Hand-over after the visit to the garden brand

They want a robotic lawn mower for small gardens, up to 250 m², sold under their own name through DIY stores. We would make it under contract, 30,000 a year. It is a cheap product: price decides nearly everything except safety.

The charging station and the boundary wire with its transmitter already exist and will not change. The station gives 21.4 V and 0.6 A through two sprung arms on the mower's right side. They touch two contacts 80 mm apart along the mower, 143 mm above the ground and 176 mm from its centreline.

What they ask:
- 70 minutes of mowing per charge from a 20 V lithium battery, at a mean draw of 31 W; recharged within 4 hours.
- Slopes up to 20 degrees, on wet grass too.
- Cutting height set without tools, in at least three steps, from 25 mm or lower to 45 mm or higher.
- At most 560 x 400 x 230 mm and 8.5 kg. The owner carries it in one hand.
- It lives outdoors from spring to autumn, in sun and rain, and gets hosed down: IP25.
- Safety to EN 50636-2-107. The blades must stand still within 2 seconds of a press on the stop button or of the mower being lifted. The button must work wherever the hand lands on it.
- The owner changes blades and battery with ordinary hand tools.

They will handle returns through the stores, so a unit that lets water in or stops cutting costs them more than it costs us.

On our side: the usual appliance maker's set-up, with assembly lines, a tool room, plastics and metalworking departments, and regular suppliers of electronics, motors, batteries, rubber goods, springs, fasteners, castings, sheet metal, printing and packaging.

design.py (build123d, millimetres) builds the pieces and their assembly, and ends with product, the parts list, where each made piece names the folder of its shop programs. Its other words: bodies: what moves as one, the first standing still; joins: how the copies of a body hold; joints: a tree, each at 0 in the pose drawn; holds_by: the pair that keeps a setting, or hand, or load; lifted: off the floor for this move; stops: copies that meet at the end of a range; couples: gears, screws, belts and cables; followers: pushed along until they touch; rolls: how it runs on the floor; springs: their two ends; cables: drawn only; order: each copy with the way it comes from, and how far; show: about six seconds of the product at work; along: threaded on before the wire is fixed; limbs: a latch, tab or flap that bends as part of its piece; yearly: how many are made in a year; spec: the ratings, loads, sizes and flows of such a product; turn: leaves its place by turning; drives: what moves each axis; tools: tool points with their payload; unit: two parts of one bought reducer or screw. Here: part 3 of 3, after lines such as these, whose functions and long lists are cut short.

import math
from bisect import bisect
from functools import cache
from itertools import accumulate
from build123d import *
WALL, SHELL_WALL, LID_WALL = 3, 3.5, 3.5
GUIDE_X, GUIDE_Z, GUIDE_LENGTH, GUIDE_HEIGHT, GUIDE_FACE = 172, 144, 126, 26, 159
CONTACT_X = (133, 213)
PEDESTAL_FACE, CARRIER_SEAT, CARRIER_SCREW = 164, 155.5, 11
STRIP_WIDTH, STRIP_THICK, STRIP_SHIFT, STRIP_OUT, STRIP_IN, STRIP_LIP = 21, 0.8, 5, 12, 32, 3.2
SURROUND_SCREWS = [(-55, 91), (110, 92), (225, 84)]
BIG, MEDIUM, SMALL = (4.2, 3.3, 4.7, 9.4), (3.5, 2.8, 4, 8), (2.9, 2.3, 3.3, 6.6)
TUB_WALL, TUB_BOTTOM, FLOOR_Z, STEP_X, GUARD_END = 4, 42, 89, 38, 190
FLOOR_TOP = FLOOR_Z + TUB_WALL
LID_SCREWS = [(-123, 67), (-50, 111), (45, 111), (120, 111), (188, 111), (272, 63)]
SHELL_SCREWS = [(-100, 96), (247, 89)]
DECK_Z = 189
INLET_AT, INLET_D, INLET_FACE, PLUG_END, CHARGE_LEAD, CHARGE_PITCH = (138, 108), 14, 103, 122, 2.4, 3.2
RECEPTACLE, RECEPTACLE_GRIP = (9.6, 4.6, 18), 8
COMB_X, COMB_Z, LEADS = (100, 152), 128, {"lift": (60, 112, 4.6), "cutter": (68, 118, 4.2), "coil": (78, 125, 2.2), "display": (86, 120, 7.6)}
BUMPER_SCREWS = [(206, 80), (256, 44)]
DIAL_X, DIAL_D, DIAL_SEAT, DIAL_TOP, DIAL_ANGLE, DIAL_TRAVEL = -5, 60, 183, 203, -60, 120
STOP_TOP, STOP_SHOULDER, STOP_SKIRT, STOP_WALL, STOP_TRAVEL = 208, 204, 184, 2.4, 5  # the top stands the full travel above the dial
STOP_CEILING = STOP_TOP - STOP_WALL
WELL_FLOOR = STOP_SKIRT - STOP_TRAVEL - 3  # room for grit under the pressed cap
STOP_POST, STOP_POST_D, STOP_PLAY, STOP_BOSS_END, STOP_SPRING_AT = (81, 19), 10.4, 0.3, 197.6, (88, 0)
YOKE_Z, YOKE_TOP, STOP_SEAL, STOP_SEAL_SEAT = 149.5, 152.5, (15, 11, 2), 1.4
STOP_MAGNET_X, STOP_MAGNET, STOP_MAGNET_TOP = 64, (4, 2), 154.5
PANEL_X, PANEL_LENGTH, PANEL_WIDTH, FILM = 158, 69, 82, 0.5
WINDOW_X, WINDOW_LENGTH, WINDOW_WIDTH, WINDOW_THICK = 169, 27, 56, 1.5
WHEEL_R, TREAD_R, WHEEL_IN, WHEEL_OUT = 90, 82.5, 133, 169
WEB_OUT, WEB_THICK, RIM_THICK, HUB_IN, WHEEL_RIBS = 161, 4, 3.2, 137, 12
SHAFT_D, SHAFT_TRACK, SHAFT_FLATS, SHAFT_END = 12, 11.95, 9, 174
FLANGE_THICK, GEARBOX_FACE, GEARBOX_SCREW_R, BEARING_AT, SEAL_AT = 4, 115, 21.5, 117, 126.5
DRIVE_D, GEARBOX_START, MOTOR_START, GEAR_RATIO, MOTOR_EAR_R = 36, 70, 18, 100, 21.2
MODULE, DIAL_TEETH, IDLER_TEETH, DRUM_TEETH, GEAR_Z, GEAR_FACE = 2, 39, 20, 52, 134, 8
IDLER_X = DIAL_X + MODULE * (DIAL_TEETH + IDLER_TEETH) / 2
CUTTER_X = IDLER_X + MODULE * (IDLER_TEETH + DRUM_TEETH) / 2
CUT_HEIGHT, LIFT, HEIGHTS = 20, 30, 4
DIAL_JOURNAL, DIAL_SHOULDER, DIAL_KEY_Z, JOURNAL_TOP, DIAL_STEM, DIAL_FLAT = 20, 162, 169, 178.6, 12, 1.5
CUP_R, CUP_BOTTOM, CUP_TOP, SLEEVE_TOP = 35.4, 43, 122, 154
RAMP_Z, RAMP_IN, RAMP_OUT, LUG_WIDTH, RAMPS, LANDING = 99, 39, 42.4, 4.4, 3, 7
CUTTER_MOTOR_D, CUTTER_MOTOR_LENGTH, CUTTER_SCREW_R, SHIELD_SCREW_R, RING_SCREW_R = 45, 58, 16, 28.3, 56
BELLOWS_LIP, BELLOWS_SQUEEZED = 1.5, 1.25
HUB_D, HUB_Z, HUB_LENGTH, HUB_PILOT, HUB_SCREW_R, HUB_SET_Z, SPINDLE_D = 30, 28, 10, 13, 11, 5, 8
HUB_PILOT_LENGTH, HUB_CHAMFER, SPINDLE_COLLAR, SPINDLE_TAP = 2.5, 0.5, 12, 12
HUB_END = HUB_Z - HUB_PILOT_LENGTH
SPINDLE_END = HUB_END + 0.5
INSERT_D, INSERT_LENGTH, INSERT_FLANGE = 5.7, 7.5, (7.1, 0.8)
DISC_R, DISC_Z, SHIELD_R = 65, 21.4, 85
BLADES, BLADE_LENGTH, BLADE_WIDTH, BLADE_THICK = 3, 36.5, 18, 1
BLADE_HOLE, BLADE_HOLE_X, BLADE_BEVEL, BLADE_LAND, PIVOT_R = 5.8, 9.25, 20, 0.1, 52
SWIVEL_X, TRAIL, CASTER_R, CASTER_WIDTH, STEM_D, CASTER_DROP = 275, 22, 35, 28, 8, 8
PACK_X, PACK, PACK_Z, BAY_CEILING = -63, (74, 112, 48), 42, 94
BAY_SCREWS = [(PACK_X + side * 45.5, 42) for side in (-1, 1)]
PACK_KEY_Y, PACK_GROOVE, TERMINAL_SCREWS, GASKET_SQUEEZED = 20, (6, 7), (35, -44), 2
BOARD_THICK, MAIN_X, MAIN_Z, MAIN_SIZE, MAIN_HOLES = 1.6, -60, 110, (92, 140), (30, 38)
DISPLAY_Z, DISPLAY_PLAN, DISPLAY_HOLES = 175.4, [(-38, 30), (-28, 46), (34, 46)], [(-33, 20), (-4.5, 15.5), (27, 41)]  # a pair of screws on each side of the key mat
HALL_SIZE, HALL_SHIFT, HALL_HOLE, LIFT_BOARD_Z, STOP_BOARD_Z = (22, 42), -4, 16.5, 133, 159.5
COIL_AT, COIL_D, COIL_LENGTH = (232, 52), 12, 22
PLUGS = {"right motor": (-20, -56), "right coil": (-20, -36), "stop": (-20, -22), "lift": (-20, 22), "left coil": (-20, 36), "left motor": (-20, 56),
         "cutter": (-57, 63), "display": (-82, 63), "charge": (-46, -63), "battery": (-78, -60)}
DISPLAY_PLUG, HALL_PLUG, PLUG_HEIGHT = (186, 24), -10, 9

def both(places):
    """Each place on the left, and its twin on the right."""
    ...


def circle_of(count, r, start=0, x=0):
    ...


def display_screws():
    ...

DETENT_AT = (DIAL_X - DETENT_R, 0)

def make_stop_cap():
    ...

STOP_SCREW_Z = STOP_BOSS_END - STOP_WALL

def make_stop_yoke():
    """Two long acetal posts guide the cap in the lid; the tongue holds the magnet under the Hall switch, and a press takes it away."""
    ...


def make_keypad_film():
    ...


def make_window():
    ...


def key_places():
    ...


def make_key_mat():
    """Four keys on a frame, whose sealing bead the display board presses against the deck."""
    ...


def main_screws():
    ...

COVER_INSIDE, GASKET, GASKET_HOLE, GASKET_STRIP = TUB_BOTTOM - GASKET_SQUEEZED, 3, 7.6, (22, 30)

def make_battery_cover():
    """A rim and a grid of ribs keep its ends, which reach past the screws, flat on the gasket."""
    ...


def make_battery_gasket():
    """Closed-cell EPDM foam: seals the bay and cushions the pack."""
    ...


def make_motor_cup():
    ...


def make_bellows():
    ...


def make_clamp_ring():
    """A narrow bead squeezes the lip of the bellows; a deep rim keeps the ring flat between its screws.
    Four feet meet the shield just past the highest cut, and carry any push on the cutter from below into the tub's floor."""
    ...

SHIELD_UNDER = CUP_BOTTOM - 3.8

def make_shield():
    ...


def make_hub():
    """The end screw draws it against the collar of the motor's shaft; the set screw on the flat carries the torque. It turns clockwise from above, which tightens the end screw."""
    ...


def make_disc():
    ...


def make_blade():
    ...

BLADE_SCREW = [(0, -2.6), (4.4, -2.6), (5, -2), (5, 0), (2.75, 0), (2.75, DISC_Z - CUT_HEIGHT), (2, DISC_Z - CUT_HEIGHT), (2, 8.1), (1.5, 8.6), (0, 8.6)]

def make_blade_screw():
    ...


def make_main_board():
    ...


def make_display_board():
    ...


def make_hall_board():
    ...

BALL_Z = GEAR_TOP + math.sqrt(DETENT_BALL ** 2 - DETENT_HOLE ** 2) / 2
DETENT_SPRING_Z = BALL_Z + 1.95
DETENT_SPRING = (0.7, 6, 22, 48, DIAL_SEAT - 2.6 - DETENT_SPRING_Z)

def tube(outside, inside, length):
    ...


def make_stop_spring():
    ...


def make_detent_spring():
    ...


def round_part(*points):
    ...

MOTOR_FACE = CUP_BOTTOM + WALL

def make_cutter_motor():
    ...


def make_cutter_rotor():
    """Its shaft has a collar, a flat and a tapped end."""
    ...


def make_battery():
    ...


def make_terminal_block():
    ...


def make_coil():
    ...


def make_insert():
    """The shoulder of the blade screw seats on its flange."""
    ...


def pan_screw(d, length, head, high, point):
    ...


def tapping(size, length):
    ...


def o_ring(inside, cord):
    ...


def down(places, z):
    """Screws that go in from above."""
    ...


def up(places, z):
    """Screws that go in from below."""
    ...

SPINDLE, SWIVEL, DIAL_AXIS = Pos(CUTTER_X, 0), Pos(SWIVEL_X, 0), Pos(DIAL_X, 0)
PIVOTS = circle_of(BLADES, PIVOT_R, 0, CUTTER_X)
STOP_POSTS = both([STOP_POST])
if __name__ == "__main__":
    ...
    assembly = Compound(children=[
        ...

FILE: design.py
        Pos(*DETENT_AT, DETENT_SPRING_Z) * make_detent_spring(),  # Detent spring-1

        SPINDLE * make_motor_cup(),  # Motor cup-1
        SPINDLE * Pos(0, 0, MOTOR_FACE - 0.6) * o_ring(39, 1.5),  # Motor O-ring-1
        SPINDLE * make_cutter_motor(),  # Cutter motor-1
        SPINDLE * make_cutter_rotor(),  # Cutter rotor-1
        *[place * pan_screw(3, 8, 5.6, 2.4, False) for place in up(circle_of(4, CUTTER_SCREW_R, 45, CUTTER_X), CUP_BOTTOM)],  # Motor screw
        SPINDLE * make_bellows(),  # Bellows-1
        SPINDLE * make_clamp_ring(),  # Clamp ring-1
        *[place * tapping(MEDIUM, 13) for place in up(circle_of(4, RING_SCREW_R, 45, CUTTER_X), FLOOR_Z - 4)],  # Ring screw
        SPINDLE * make_shield(),  # Shield-1
        *[place * tapping(MEDIUM, 13) for place in up(circle_of(3, SHIELD_SCREW_R, 60, CUTTER_X), SHIELD_UNDER)],  # Shield screw
        SPINDLE * Pos(0, 0, HUB_Z) * make_hub(),  # Hub-1
        SPINDLE * Pos(SPINDLE_D / 2 + 9.5, 0, HUB_Z + HUB_SET_Z) * Rot(0, 90, 0) * round_part((0, -10), (1.55, -10), (2, -9.5), (2, 0), (0, 0)),  # Set screw-1
        SPINDLE * Pos(0, 0, HUB_END - 1) * tube(12, 4.3, 1),  # Hub washer-1
        up([(CUTTER_X, 0)], HUB_END - 1)[0] * pan_screw(4, 10, 8, 3.1, False),  # Hub screw-1
        SPINDLE * make_disc(),  # Disc-1
        *[place * pan_screw(4, 12, 8, 3.1, False) for place in up(circle_of(3, HUB_SCREW_R, 60, CUTTER_X), HUB_Z - WALL)],  # Disc screw
        *[place * make_insert() for place in down(PIVOTS, DISC_Z)],  # Insert
        *[SPINDLE * Rot(0, 0, 360 * k / BLADES) * Pos(PIVOT_R + BLADE_HOLE_X, 0, CUT_HEIGHT) * make_blade() for k in range(BLADES)],  # Blade
        *[place * make_blade_screw() for place in down(PIVOTS, CUT_HEIGHT)],  # Blade screw

        Location() * make_stop_cap(),  # Stop cap-1
        Location() * make_stop_yoke(),  # Stop yoke-1
        Pos(STOP_MAGNET_X, 0, STOP_MAGNET_TOP - STOP_MAGNET[1]) * tube(STOP_MAGNET[0], 0, STOP_MAGNET[1]),  # Stop magnet-1
        Pos(*STOP_SPRING_AT, WELL_FLOOR) * make_stop_spring(),  # Stop spring-1
        *[place * tube(*STOP_SEAL) for place in down(STOP_POSTS, YOKE_TOP)],  # Stop seal
        *[place * tapping(SMALL, 9.5) for place in up(STOP_POSTS, STOP_SCREW_Z)],  # Stop screw
        Pos(0, 0, DECK_Z - FILM) * make_keypad_film(),  # Keypad film-1
        Pos(WINDOW_X, 0, DECK_Z - WINDOW_THICK) * make_window(),  # Window-1
        Location() * make_key_mat(),  # Key mat-1

        Pos(MAIN_X, 0, MAIN_Z) * make_main_board(),  # Main board-1
        Pos(PANEL_X, 0, DISPLAY_Z) * make_display_board(),  # Display board-1
        SWIVEL * Pos(0, 0, LIFT_BOARD_Z) * make_hall_board(),  # Hall board-1
        Pos(STOP_MAGNET_X, 0, STOP_BOARD_Z) * make_hall_board(),  # Hall board-2
        *[place * tapping(SMALL, 9.5) for place in down(main_screws(), MAIN_Z + BOARD_THICK)],  # Main board screw
        *[place * tapping(SMALL, 9.5) for place in up(display_screws(), DISPLAY_Z)],  # Display screw
        *[place * tapping(SMALL, 9.5) for place in down(both([(SWIVEL_X, HALL_HOLE)]), LIFT_BOARD_Z + BOARD_THICK)],  # Lift board screw
        *[place * tapping(SMALL, 9.5) for place in up(both([(STOP_MAGNET_X, HALL_HOLE)]), STOP_BOARD_Z)],  # Stop board screw
        *[place * make_coil() for place in down(both([COIL_AT]), FLOOR_TOP)],  # Boundary coil

        Pos(PACK_X, 0, PACK_Z + PACK[2]) * make_terminal_block(),  # Terminal block-1
        *[place * tapping(SMALL, 13) for place in up([(PACK_X, y) for y in TERMINAL_SCREWS], PACK_Z + PACK[2])],  # Terminal screw
        Pos(PACK_X, 0, PACK_Z) * make_battery(),  # Battery-1
        Pos(0, 0, COVER_INSIDE) * make_battery_gasket(),  # Battery gasket-1
        Location() * make_battery_cover(),  # Battery cover-1
        *[place * tapping(BIG, 16) for place in up(both(BAY_SCREWS), COVER_INSIDE - 2.8)],  # Cover screw
    ])


def copies(name, *numbers):
    """The names of copies: all up to one number, or from one to another."""
    first, last = numbers if len(numbers) == 2 else (1, numbers[0])
    return [f"{name}-{k}" for k in range(first, last + 1)]


def made(name, material, finish, **more):
    return {name: {"folder": name.lower().replace(" ", "_"), "material": material, "finish": finish, **more}}


def put(names, way, travel):
    return {"put": [names] if isinstance(names, str) else names, "from": way, "travel": travel}


def cable(d, finish, *corners):
    """A lead from corner to corner, with bends of a little over three diameters."""
    points = [Vector(c) for c in corners]
    ways = [(b - a).normalized() for a, b in zip(points, points[1:])]
    through = [(points[0], ways[0])]
    for corner, into, out in zip(points[1:], ways, ways[1:]):
        back = 3.3 * d * math.tan(math.acos(into.dot(out)) / 2)
        through += [(corner - into * back, into), (corner + out * back, out)]
    through.append((points[-1], ways[-1]))
    return {"d": d, "finish": finish, "through": [["chassis", [round(v, 2) for v in at], [round(v, 3) for v in way]] for at, way in through]}


def loom(colours, *corners):
    """Thin cores side by side."""
    return [cable(1.1, f"{colour} plastic", *(Vector(c) + Vector(0.4, 1.5, 1.4) * (k - (len(colours) - 1) / 2) for c in corners)) for k, colour in enumerate(colours)]


def plug(name, z, aside=0):
    """The last corner of a lead, and its end in a plug of the main board."""
    x, y = PLUGS[name]
    return (x + aside, y, z), (x + aside, y, MAIN_Z + BOARD_THICK + PLUG_HEIGHT)


def lane(name, x, side=1):
    """A place on the line that a lead takes through the combs."""
    return x, side * LEADS[name][0], LEADS[name][1]


def cutter_lead():
    """Half a turn of slack inside the sleeve, above the cup, takes up the lift."""
    r, top, (y, z, d) = 20, MOTOR_FACE + CUTTER_MOTOR_LENGTH, LEADS["cutter"]
    lead = cable(d, BLACK, (CUTTER_X + r, 6, SLEEVE_TOP + 5), (CUTTER_X + r, y, SLEEVE_TOP + 5), (CUTTER_X + r, y, z), (20, y, z), (-14, y + 2, 137), *plug("cutter", 137))
    lead["through"][:0] = [["cutter", [CUTTER_X - 12, 12, top], ABOVE], ["cutter", [CUTTER_X - r, 0, top + 22], [0, -0.8, 0.6]], ["chassis", [CUTTER_X + 4, -r, SLEEVE_TOP - 4], [0.95, 0, 0.3]]]
    return lead


def charge_leads(x, k, colour):
    """One pole: from its contact to the plug, with a loop that lets the plug be drawn, and from the socket to the main board."""
    (inlet, middle), tab, (y, z, _) = INLET_AT, GUIDE_Z + STRIP_THICK / 2, LEADS["cutter"]
    rise, start, loop = k * CHARGE_PITCH / 2, STRIP_IN - RECEPTACLE_GRIP + RECEPTACLE[2] - PEDESTAL_FACE, 174 - 5 * k
    outside = cable(CHARGE_LEAD, colour, (x, start, tab), (x, -112, tab), (loop, -112, tab), (loop, -122, 84), (inlet + 18, 3 * k - 138, 84 + rise), (inlet, 3 * k - 140, middle + rise), (inlet, -PLUG_END, middle + rise))
    inside = cable(CHARGE_LEAD, colour, (inlet, -88, middle + rise), (inlet, -y, middle + rise), (116, -y, z + rise), (84, -y, z + rise), (50, -82, 114 + 1.5 * k), (0, -80, 116 + 2 * k),
                   (-24, -76, 132 + 2 * k), *plug("charge", 132 + 2 * k, -1.25 * k))
    return outside, inside


ABOVE, BELOW, AHEAD, BEHIND = [0, 0, 1], [0, 0, -1], [1, 0, 0], [-1, 0, 0]
SIDES = [(1, "right", [0, -1, 0], [0, 1, 0]), (2, "left", [0, 1, 0], [0, -1, 0])]
WHITE, BLACK = "#e9eae6 plastic", "#242325 plastic"
WHEEL_MOTOR = "brushless motor 36 mm, 18 V 15 W 3500 rpm with Hall sensors"
GEARBOX = "planetary gearbox 36 mm, three stages, 100:1, 6 N m"
CUTTER_MOTOR = "brushless motor 45 mm, 18 V 50 W 3200 rpm with Hall sensors and two sealed ball bearings"


def drive_steps(k, side, out, inward):
    """The bearing is pressed onto the shaft by its inner ring, and into the flange by its outer ring, on which the gearbox's spigot bears; the seal goes on before the motor."""
    cartridge = [put(f"Drive flange-{k}", out, 0),
                 {"group": f"{side} gearbox", "steps": [put([f"Gearbox-{k}", f"Wheel shaft-{k}"], out, 0), put([f"Bearing outer ring-{k}", f"Bearing inner ring-{k}"], out, 60)]},
                 put(f"@{side} gearbox", inward, 65), put(copies("Gearbox screw", 4 * k - 3, 4 * k), inward, 15), put(f"Shaft seal-{k}", out, 50),
                 {"group": f"{side} motor", "steps": [put([f"Wheel motor-{k}", f"Wheel rotor-{k}"], out, 0), put(f"Sun gear-{k}", out, 12)]}, put(f"@{side} motor", inward, 15),
                 put(copies("Drive motor screw", 2 * k - 1, 2 * k), inward, 15), put(f"Flange O-ring-{k}", inward, 110)]
    return [{"group": f"{side} drive", "steps": cartridge}, put(f"@{side} drive", out, 115), put(copies("Flange screw", 4 * k - 3, 4 * k), out, 25)]


def wheel_steps(k, side, out, inward):
    return [put(f"Wheel-{k}", out, 45), put(f"Wheel washer-{k}", out, 15), put(f"Wheel nut-{k}", out, 15), put(f"Wheel cover-{k}", out, 25)]


product = {
    "name": "Robotic lawn mower",
    "yearly": 30000,
    "pieces": {
        **made("Tub", "PP-GF30", BLACK), **made("Lid", "ASA", WHITE), **made("Shell", "ASA", WHITE), **made("Surround", "ASA", "#332f2d plastic"), **made("Bumper", "PA6-GF30", BLACK),
        **made("Lid seal", "foam", "black rubber"), **made("Contact carrier", "PA6-GF30", BLACK), **made("Charging strip", "brass C260", "nickel"),
        **made("Drive flange", "PA6-GF30", BLACK), **made("Wheel", "PP-GF30", "#2c2a2d plastic"), **made("Wheel cover", "ASA", WHITE),
        **made("Bush", "acetal (POM)", "white plastic"), **made("Fork", "PA6-GF30", BLACK), **made("Caster wheel", "PP", BLACK),
        **made("Stem", "cold-heading steel C10C", "zinc steel"), **made("Caster pin", "cold-heading steel C10C", "zinc steel"),
        **made("Drum", "acetal (POM)", "white plastic"), **made("Idler", "PA6", "grey plastic"), **made("Dial gear", "acetal (POM)", "white plastic"),
        **made("Dial", "ASA", "#48ade6 plastic"), **made("Detent spring", "stainless steel 304", "stainless steel"),
        **made("Motor cup", "PA6-GF30", BLACK), **made("Bellows", "rubber EPDM", "black rubber"), **made("Clamp ring", "PP-GF30", BLACK), **made("Shield", "PP-GF30", BLACK),
        **made("Hub", "aluminium 6061-T6", "aluminium", threads=[
            *({"male": False, "d": 4, "pitch": 0.7, "from": [*at, 0], "to": [*at, HUB_LENGTH]} for at in circle_of(3, HUB_SCREW_R, 60)),
            {"male": False, "d": 4, "pitch": 0.7, "from": [HUB_D / 2, 0, HUB_SET_Z], "to": [SPINDLE_D / 2, 0, HUB_SET_Z]}]),
        **made("Disc", "PA6-GF30", BLACK), **made("Blade", "stainless steel 420", "stainless steel"),
        **made("Blade screw", "stainless steel 304", "stainless steel", threads=[{"male": True, "d": 4, "pitch": 0.7, "from": [0, 0, BLADE_SCREW[-1][1]], "to": [0, 0, 2.1]}]),
        **made("Stop cap", "ASA", "#cc2836 plastic"), **made("Stop yoke", "acetal (POM)", "white plastic"), **made("Stop spring", "stainless steel 304", "stainless steel"),
        **made("Keypad film", "PET", "#76808a plastic"), **made("Window", "PC", "#4a4648 plastic"), **made("Key mat", "silicone", "#4a4a4e plastic"),
        **made("Main board", "FR4", "green"), **made("Display board", "FR4", "green"), **made("Hall board", "FR4", "green"),
        **made("Battery cover", "PP-GF30", BLACK), **made("Battery gasket", "foam", "black rubber"),
        "Wheel motor": {"bought": WHEEL_MOTOR, "finish": "zinc steel", "material": "steel", "grams": 225},
        "Wheel rotor": {"bought": WHEEL_MOTOR, "finish": "steel", "material": "steel", "grams": 70},
        "Gearbox": {"bought": GEARBOX, "finish": "blackened steel", "material": "steel", "grams": 185,
                    "threads": [{"male": False, "d": 3, "pitch": 0.5, "from": [*at, GEARBOX_START], "to": [*at, GEARBOX_START + 6]} for at in circle_of(2, MOTOR_EAR_R, 45)]},
        "Sun gear": {"bought": GEARBOX, "finish": "brass", "material": "brass", "grams": 2},
        "Wheel shaft": {"bought": GEARBOX, "finish": "steel", "material": "steel", "grams": 175,
                        "threads": [{"male": True, "d": 8, "pitch": 1.25, "from": [0, 0, SHAFT_END], "to": [0, 0, WEB_OUT - 0.2]}]},
        "Cutter motor": {"bought": CUTTER_MOTOR, "finish": "zinc steel", "material": "steel", "grams": 370,
                         "threads": [{"male": False, "d": 3, "pitch": 0.5, "from": [*at, MOTOR_FACE], "to": [*at, MOTOR_FACE + 7]} for at in circle_of(4, CUTTER_SCREW_R, 45)]},
        "Cutter rotor": {"bought": CUTTER_MOTOR, "finish": "steel", "material": "steel", "grams": 150,
                         "threads": [{"male": False, "d": 4, "pitch": 0.7, "from": [0, 0, SPINDLE_END], "to": [0, 0, SPINDLE_END + SPINDLE_TAP]}]},
        "Battery": {"bought": "lithium-ion battery pack 20 V 2.5 Ah with protection circuit and thermistor", "finish": "#3a3a3c plastic", "material": "PC-ABS", "grams": 400},
        "Terminal block": {"bought": "battery terminal block, 3 blades, 20 V 15 A, with lead", "finish": BLACK, "material": "PA6", "grams": 18},
        "Boundary coil": {"bought": "sensor coil 100 mH on a ferrite core, 12 x 22, with shielded lead", "finish": "copper", "material": "ferrite", "grams": 12},
        "Shaft seal": {"bought": "rotary shaft seal 12 x 22 x 5", "finish": "black rubber", "material": "rubber NBR", "grams": 3},
        "Charge socket": {"bought": "sealed two-pole socket 3 A, keyed, snap-in for a 14 mm hole, with leads", "finish": "black rubber", "material": "rubber EPDM", "grams": 5},
        "Charge plug": {"bought": "sealed two-pole plug 3 A, keyed, moulded on its leads", "finish": "black rubber", "material": "rubber EPDM", "grams": 7},
        "Receptacle": {"bought": "insulated push-on receptacle 6.3 x 0.8, a spring clip crimped on its lead", "finish": "#2f62b8 plastic", "material": "PA6", "grams": 1},
        "Stem cap": {"bought": "rubber end cap, 18 mm bore x 26", "finish": "black rubber", "material": "rubber EPDM", "grams": 4},
        "Stop seal": {"bought": "closed-cell EPDM foam washer 11 x 15 x 2", "finish": "black rubber", "material": "foam", "grams": 0.02},
        "Insert": {"bought": "knurled brass heat-set insert M4 x 7.5, flanged and countersunk", "finish": "brass", "material": "brass", "grams": 0.9,
                   "threads": [{"male": False, "d": 4, "pitch": 0.7, "from": [0, 0, INSERT_FLANGE[1]], "to": [0, 0, INSERT_LENGTH]}]},
        "Breather": {"bought": "snap-in membrane vent for a 5 mm hole", "finish": BLACK, "material": "TPE", "grams": 0.4},
        "Wide washer": {"bought": "penny washer 4.3 x 15 x 1", "finish": "stainless steel", "material": "stainless steel 304", "grams": 1.3},
        "Hub washer": {"bought": "large washer 4.3 x 12 x 1 to ISO 7093", "finish": "stainless steel", "material": "stainless steel 304", "grams": 0.8},
        "Bearing outer ring": {"bought": "BEARING 6001"}, "Bearing inner ring": {"bought": "BEARING 6001"},
        "Flange O-ring": {"bought": "ORING 51.5x2"}, "Dial O-ring": {"bought": "ORING 12x3"}, "Motor O-ring": {"bought": "ORING 39x1.5"},
        "Wheel washer": {"bought": "ISO7089 M8"}, "Wheel nut": {"bought": "ISO7040 M8"}, "E-clip": {"bought": "DIN6799 7"},
        "Stem magnet": {"bought": "MAGNET 6x3"}, "Stop magnet": {"bought": "MAGNET 4x2"},
        "Detent ball": {"bought": "BALL 6"}, "Set screw": {"bought": "ISO4026 M4x10"},
        "Motor screw": {"bought": "ISO7045 M3x8"}, "Drive motor screw": {"bought": "ISO7045 M3x8"}, "Disc screw": {"bought": "ISO7045 M4x12"}, "Hub screw": {"bought": "ISO7045 M4x10"},
        **{name: {"bought": f"TAPPING {size}"} for size, names in {
            "4.2x19": ["Flange screw"], "4.2x16": ["Lid screw", "Shell screw", "Bumper screw", "Cover screw", "Dial screw"], "4.2x13": ["Idler screw"],
            "3.5x13": ["Surround screw", "Ring screw", "Shield screw"],
            "2.9x22": ["Contact screw 22"], "2.9x19": ["Contact screw 19"], "2.9x16": ["Contact screw"], "2.9x13": ["Terminal screw"],
            "2.9x9.5": ["Gearbox screw", "Main board screw", "Display screw", "Lift board screw", "Stop board screw", "Stop screw"]}.items() for name in names},
    },
    "bodies": {
        "chassis": ["Tub-1"],
        **{f"{side} wheel": [f"{name}-{k}" for name in ("Wheel", "Wheel cover", "Wheel shaft", "Wheel washer", "Wheel nut", "Bearing inner ring")] for k, side, *_ in SIDES},
        **{f"{side} rotor": [f"Wheel rotor-{k}", f"Sun gear-{k}"] for k, side, *_ in SIDES},
        "fork": ["Fork-1", "Stem-1", "Caster pin-1", "Stem magnet-1", *copies("E-clip", 2)],
        "caster wheel": ["Caster wheel-1"],
        "dial": ["Dial-1", "Dial gear-1", "Dial screw-1"],
        "detent": ["Detent ball-1"],
        "idler": ["Idler-1"],
        "drum": ["Drum-1"],
        "cutter": ["Motor cup-1", "Cutter motor-1", "Motor O-ring-1", "Shield-1", *copies("Motor screw", 4), *copies("Shield screw", 3)],
        "disc": ["Disc-1", "Hub-1", "Cutter rotor-1", "Set screw-1", "Hub washer-1", "Hub screw-1", *copies("Disc screw", 3), *copies("Insert", BLADES), *copies("Blade screw", BLADES)],
        **{f"blade {k}": [f"Blade-{k}"] for k in range(1, BLADES + 1)},
        "stop": ["Stop cap-1", "Stop yoke-1", "Stop magnet-1", *copies("Stop seal", 2), *copies("Stop screw", 2)],
    },
    # The blade screws have a nylon locking patch; all other M3 and M4 screws and the set screw go in with thread-locking compound. Neither is among the joins
    # Each sun gear is driven by the flat of its shaft; retaining compound only keeps it on.
    "joins": [
        *(join for k in (1, 2) for join in (
            [f"Bearing outer ring-{k}", f"Drive flange-{k}", "press"], [f"Bearing inner ring-{k}", f"Wheel shaft-{k}", "press"], [f"Shaft seal-{k}", f"Drive flange-{k}", "press"],
            [f"Sun gear-{k}", f"Wheel rotor-{k}", "glue"], [f"Wheel cover-{k}", f"Wheel-{k}", "snap"], [f"Contact carrier-{k}", f"Charging strip-{k}", "overmould"],
            [f"Receptacle-{k}", f"Charging strip-{k}", "clamp"], [f"Bush-{k}", "Tub-1", "press"], [f"Boundary coil-{k}", "Tub-1", "press"])),
        ["Stem-1", "Fork-1", "press"], ["Stem magnet-1", "Stem-1", "glue"], ["Stop magnet-1", "Stop yoke-1", "press"], ["E-clip-1", "Stem-1", "snap"], ["E-clip-2", "Caster pin-1", "snap"],
        *([insert, "Disc-1", "press"] for insert in copies("Insert", BLADES)),
        ["Keypad film-1", "Lid-1", "glue"], ["Window-1", "Lid-1", "glue"], ["Breather-1", "Lid-1", "snap"], ["Stem cap-1", "Tub-1", "press"],
        ["Charge socket-1", "Tub-1", "snap"], ["Charge plug-1", "Charge socket-1", "press"],
    ],
    "joints": [
        *({"name": f"{side} {part}", "type": "hinge", "on": "chassis", "moves": f"{side} {part}", "at": [0, out[1] * at, WHEEL_R], "axis": [0, 1, 0]}
          for _, side, out, _ in SIDES for part, at in (("wheel", BEARING_AT + 4), ("rotor", GEARBOX_START))),
        {"name": "caster", "type": "turn-slide", "on": "chassis", "moves": "fork", "at": [SWIVEL_X, 0, FLOOR_Z], "axis": ABOVE, "range": {"slide": [-CASTER_DROP, 0], "turn": [-180, 180]},
         "lifted": True, "holds_by": "load"},
        {"name": "caster wheel", "type": "hinge", "on": "fork", "moves": "caster wheel", "at": [SWIVEL_X - TRAIL, 0, CASTER_R], "axis": [0, 1, 0]},
        {"name": "height dial", "type": "hinge", "on": "chassis", "moves": "dial", "at": [DIAL_X, 0, DIAL_KEY_Z], "axis": ABOVE, "range": [0, DIAL_TRAVEL], "holds_by": ["Detent ball-1", "Dial gear-1"]},
        {"name": "detent", "type": "slide", "on": "chassis", "moves": "detent", "at": [*DETENT_AT, BALL_Z], "axis": ABOVE, "range": [0, 1]},
        {"name": "idler", "type": "hinge", "on": "chassis", "moves": "idler", "at": [IDLER_X, 0, GEAR_Z], "axis": ABOVE},
        {"name": "drum", "type": "hinge", "on": "chassis", "moves": "drum", "at": [CUTTER_X, 0, FLOOR_TOP], "axis": ABOVE},
        {"name": "cutter lift", "type": "slide", "on": "chassis", "moves": "cutter", "at": [CUTTER_X, 0, RAMP_Z], "axis": ABOVE, "range": [0, LIFT]},
        {"name": "cutting disc", "type": "hinge", "on": "cutter", "moves": "disc", "at": [CUTTER_X, 0, MOTOR_FACE], "axis": ABOVE},
        *({"name": f"blade {k}", "type": "hinge", "on": "disc", "moves": f"blade {k}", "at": [*at, CUT_HEIGHT], "axis": ABOVE} for k, at in enumerate(PIVOTS, 1)),
        {"name": "stop button", "type": "slide", "on": "chassis", "moves": "stop", "at": [STOP_POST[0], 0, WELL_FLOOR], "axis": ABOVE, "range": [-STOP_TRAVEL, 0]},
    ],
    "stops": [
        {"joint": "height dial", "at": 0, "between": ["Dial gear-1", "Lid-1"]}, {"joint": "height dial", "at": DIAL_TRAVEL, "between": ["Dial gear-1", "Lid-1"]},
        {"joint": "stop button", "at": 0, "between": ["Stop yoke-1", "Lid-1"]}, {"joint": "stop button", "at": -STOP_TRAVEL, "between": ["Stop cap-1", "Lid-1"]},
        {"joint": "caster.slide", "at": 0, "between": ["Fork-1", "Bush-1"]}, {"joint": "caster.slide", "at": -CASTER_DROP, "between": ["E-clip-1", "Bush-2"]},
    ],
    "couples": [
        *({"follows": f"{side} rotor", "drive": f"{side} wheel", "ratio": GEAR_RATIO, "between": [f"Sun gear-{k}", f"Wheel shaft-{k}"], "unit": True} for k, side, *_ in SIDES),
        {"follows": "idler", "drive": "height dial", "ratio": -DIAL_TEETH / IDLER_TEETH, "between": ["Idler-1", "Dial gear-1"]},
        {"follows": "drum", "drive": "idler", "ratio": -IDLER_TEETH / DRUM_TEETH, "between": ["Drum-1", "Idler-1"]},
    ],
    "followers": [{"joint": "cutter lift", "between": ["Motor cup-1", "Drum-1"], "toward": -1}, {"joint": "detent", "between": ["Detent ball-1", "Dial gear-1"], "toward": -1}],
    "springs": [
        {"copy": "Bellows-1", "from": ["cutter", [CUTTER_X, 0, CUP_BOTTOM - BELLOWS_SQUEEZED]], "to": ["chassis", [CUTTER_X, 0, FLOOR_Z]]},
        {"copy": "Detent spring-1", "from": ["detent", [*DETENT_AT, DETENT_SPRING_Z]], "to": ["chassis", [*DETENT_AT, DETENT_SPRING_Z + DETENT_SPRING[4]]]},
        {"copy": "Stop spring-1", "from": ["chassis", [*STOP_SPRING_AT, WELL_FLOOR]], "to": ["stop", [*STOP_SPRING_AT, STOP_CEILING]]},
    ],
    "limbs": [{"name": f"key {k}", "of": "Key mat-1", "box": [[x - 4.5, y - 4.5, DECK_Z - 8], [x + 4.5, y + 4.5, DECK_Z + 1]], "at": [x - 4.5, y, DECK_Z - 0.4], "axis": [0, 1, 0], "range": [0, 5]}
              for k, (x, y) in enumerate(key_places(), 1)],
    "rolls": {"along": AHEAD, "wheels": [["right wheel", "Wheel-1"], ["left wheel", "Wheel-2"], ["caster wheel", "Caster wheel-1"]]},
    "drives": [
        *({"joint": f"{side} wheel", "by": [f"Wheel motor-{k}", f"Wheel rotor-{k}"], "rated": 2.5, "peak": 5, "speed": 210} for k, side, *_ in SIDES),
        {"joint": "cutting disc", "by": ["Cutter motor-1", "Cutter rotor-1"], "rated": 0.15, "peak": 0.3, "speed": 19200},
    ],
    "tools": [{"on": "Disc-1", "at": [CUTTER_X, 0, CUT_HEIGHT], "payload_kg": 0}],
    # Rails: pack, 18 V (21 V full), behind a 15 A blade fuse; drive, the same through a 16 A relay, 10.4 A peak; charge, 21.4 V 0.6 A from the station's arms;
    # 5 V 0.5 A by a step-down converter, fed by the pack through the main switch or straight by the station, which so revives a flat pack; 3.3 V 0.1 A by a linear regulator.
    # Main switch: a transistor that the power key closes by its own core, and that the processor then holds. Off, the relay is open and the pack gives under 0.1 mA.
    # Wheel motors: 2.2 A peak; cutter motor: 6 A peak; each on a three-phase bridge chip of 8 A, under vector control with all three currents sensed.
    # Each lead has three phases and five cores for the Hall sensors, whose lines are pulled up and filtered on the main board. In use the motors brake into the pack, within those currents.
    # Stop button and lift: a Hall switch each, on above 13 to 18 mT and off below 11 to 16, facing a south pole. Only a switch that is on lets the mower run: a broken core,
    # a pulled plug or a lost magnet stops it. The stop magnet gives 26 mT at rest, under 11 after 2 of its 5 mm, and 4 pressed home; the caster's gives 50 on the ground and under 9 dropped.
    # Either switch clears a latch, without the processor: the relay drops, cuts all three bridges and lays 3.3 ohm across them, which takes 4 A and stops the disc in under 2 s.
    # Only a new start at the keys sets the latch again. Before each start the processor cuts the switches' supply, and sees that both lines answer.
    # Boundary coils: one amplifier each, by shielded leads. Display and keys: I2C and 3.3 V.
    # An accelerometer and gyro on the main board read tilt, the jolt of an obstacle, wheel torque that the slope doesn't account for, and the pitching of a lift by the grip.
    # Uphill they also limit the wheels' torque, to 1.9 N m each on 25 degrees, so that the caster stays down.
    "cables": [
        cable(3.6, "red plastic", (PACK_X + 4.3, 0, 102), (-44, 0, 102), (-48, -52, 103), (-68, -62, 103), (-68, -88, 103), (-68, -88, 145), *plug("battery", 145)),
        *(cable(3.6, BLACK, (15, out[1] * 24, 100), (38, out[1] * 24, 115), (38, out[1] * 56, 117), (14, out[1] * 56, 135), *plug(f"{side} motor", 135)) for _, side, out, _ in SIDES),
        cutter_lead(),
        *loom(("red", "yellow", "white", "black", "blue"), (*DISPLAY_PLUG, DISPLAY_Z - PLUG_HEIGHT), (*DISPLAY_PLUG, 150), (184, 86, 150), lane("display", 158), lane("display", -20), (-50, 82, 134), *plug("display", 134)),
        *loom(("red", "yellow", "black"), (SWIVEL_X + HALL_PLUG - 5.7, 0, LIFT_BOARD_Z + 4), (226, 0, LIFT_BOARD_Z + 4), (196, 30, 124), lane("lift", 180), lane("lift", 76), (60, 30, 129), (40, 22, 129), *plug("lift", 129)),
        *loom(("red", "yellow", "black"), (STOP_MAGNET_X + HALL_PLUG - 5.7, 0, STOP_BOARD_Z + 4), (34, 0, STOP_BOARD_Z + 4), (42, -36, 156), (52, -42, 129), (30, -22, 129), *plug("stop", 129)),
        *(cable(2.2, BLACK, (COIL_AT[0], out[1] * COIL_AT[1], FLOOR_TOP + COIL_LENGTH), (COIL_AT[0], out[1] * COIL_AT[1], 126), lane("coil", 196, out[1]),
                lane("coil", 72, out[1]), (56, out[1] * 52, 124), (24, out[1] * 36, 129), *plug(f"{side} coil", 129)) for _, side, out, _ in SIDES),
        *(lead for pole in zip(CONTACT_X, (1, -1), ("red plastic", BLACK)) for lead in charge_leads(*pole)),
    ],
    "order": [
        put("Tub-1", ABOVE, 0), *drive_steps(*SIDES[0]), *drive_steps(*SIDES[1]),
        put("Bush-1", BELOW, 15), put("Bush-2", ABOVE, 35),
        {"group": "caster", "steps": [put("Fork-1", ABOVE, 0), put("Stem-1", BELOW, 105), put("Caster wheel-1", BELOW, 50), put("Caster pin-1", [0, -1, 0], 50), put("E-clip-2", AHEAD, 15), put("Stem magnet-1", ABOVE, 10)]},
        put("@caster", BELOW, 50), put("E-clip-1", BEHIND, 15), put("Stem cap-1", ABOVE, 30), put("Hall board-1", ABOVE, 15), put(copies("Lift board screw", 2), ABOVE, 15), put(copies("Boundary coil", 2), ABOVE, 40),
        put("Bumper-1", BELOW, 95), put(copies("Bumper screw", 2 * len(BUMPER_SCREWS)), BELOW, 60),
        put("Drum-1", ABOVE, 70), put("Idler-1", ABOVE, 25), put("Wide washer-1", ABOVE, 15), put("Idler screw-1", ABOVE, 20),
        {"group": "cutter", "steps": [put("Motor cup-1", ABOVE, 0), put("Motor O-ring-1", ABOVE, 80), put(["Cutter motor-1", "Cutter rotor-1"], ABOVE, 100),
                                      put(copies("Motor screw", 4), BELOW, 20), put("Hub-1", BELOW, 20), put("Hub washer-1", BELOW, 10), put("Hub screw-1", BELOW, 15), put("Set screw-1", AHEAD, 15)]},
        put("@cutter", ABOVE, 135), put("Bellows-1", BELOW, 70), put("Clamp ring-1", BELOW, 70), put(copies("Ring screw", 4), BELOW, 20), put("Shield-1", BELOW, 25), put(copies("Shield screw", 3), BELOW, 20),
        put("Terminal block-1", BELOW, 70), put(copies("Terminal screw", 2), BELOW, 60), put("Main board-1", ABOVE, 30), put(copies("Main board screw", 4), ABOVE, 25), put("Charge socket-1", [0, -1, 0], 20),

        {"group": "lid", "steps": [
            put("Lid-1", ABOVE, 0), put("Breather-1", ABOVE, 10), put("Detent spring-1", BELOW, 55), put("Detent ball-1", BELOW, 20), put("Dial gear-1", BELOW, 60), put("Dial O-ring-1", ABOVE, 15),
            put("Dial-1", ABOVE, 25), put("Dial screw-1", BELOW, 60), put("Hall board-2", BELOW, 45), put(copies("Stop board screw", 2), BELOW, 45),
            {"group": "stop yoke", "steps": [put("Stop yoke-1", ABOVE, 0), put("Stop magnet-1", ABOVE, 10), put(copies("Stop seal", 2), ABOVE, 55)]}, put("@stop yoke", BELOW, 80),
            put("Stop spring-1", ABOVE, 30), put("Stop cap-1", ABOVE, 25), put(copies("Stop screw", 2), BELOW, 80),
            put("Key mat-1", BELOW, 60), put("Display board-1", BELOW, 50), put(copies("Display screw", 2 * len(DISPLAY_HOLES)), BELOW, 55), put("Window-1", ABOVE, 10), put("Keypad film-1", ABOVE, 10)]},
        # The lid goes on with the drum and the dial both at their stops for the lowest cut.
        put("Lid seal-1", ABOVE, 30), put("@lid", ABOVE, 40), put(copies("Lid screw", 2 * len(LID_SCREWS)), ABOVE, 25),
        *wheel_steps(*SIDES[0]), *wheel_steps(*SIDES[1]),
        {"group": "shell", "steps": [
            put("Shell-1", ABOVE, 0), put("Surround-1", ABOVE, 40), put(copies("Surround screw", 2 * len(SURROUND_SCREWS)), BELOW, 20),
            *(step for k in (1, 2) for step in ({"group": f"contact {k}", "steps": [put(f"Charging strip-{k}", ABOVE, 0), put(f"Contact carrier-{k}", [0, 1, 0], 45)]}, put(f"@contact {k}", [0, -1, 0], 40))),
            put([*copies("Contact screw", 2), "Contact screw 19-1", "Contact screw 22-1"], [0, 1, 0], 25), put(copies("Receptacle", 2), [0, 1, 0], 15)]},
        put("@shell", ABOVE, 180), put(copies("Shell screw", 2 * len(SHELL_SCREWS)), BELOW, 25), {"put": ["Charge plug-1"], "path": [[0, -14, 0], [0, 0, -90]]},
        {"group": "disc", "steps": [put("Disc-1", ABOVE, 0), put(copies("Insert", BLADES), BELOW, 15), put(copies("Blade", BLADES), BELOW, 10), put(copies("Blade screw", BLADES), BELOW, 15)]},
        put("@disc", BELOW, 25), put(copies("Disc screw", 3), BELOW, 20), put("Battery-1", BELOW, 60),
        {"group": "battery cover", "steps": [put("Battery cover-1", ABOVE, 0), put("Battery gasket-1", ABOVE, 10)]},
        put("@battery cover", BELOW, 20), put(copies("Cover screw", 2 * len(BAY_SCREWS)), BELOW, 20),
    ],
    "show": [
        {"move": {"height dial": DIAL_TRAVEL}, "seconds": 1.2},
        {"move": {"height dial": DIAL_TRAVEL / 3}, "seconds": 0.8},
        {"move": {"roll": 500, "cutting disc": -3600}, "seconds": 2.5, "steady": True},
        {"move": {"roll": 250, "cutting disc": -5400, "caster.turn": 180}, "seconds": 1.3},
        {"move": {"stop button": -STOP_TRAVEL}, "seconds": 0.3},
        {"move": {"stop button": 0}, "seconds": 0.3},
    ],
    "spec": {"grams": 7500, "size": [500, 360, 209], "volts": 20, "watts": 31, "run_hours": 1.17, "ip": 25},
}
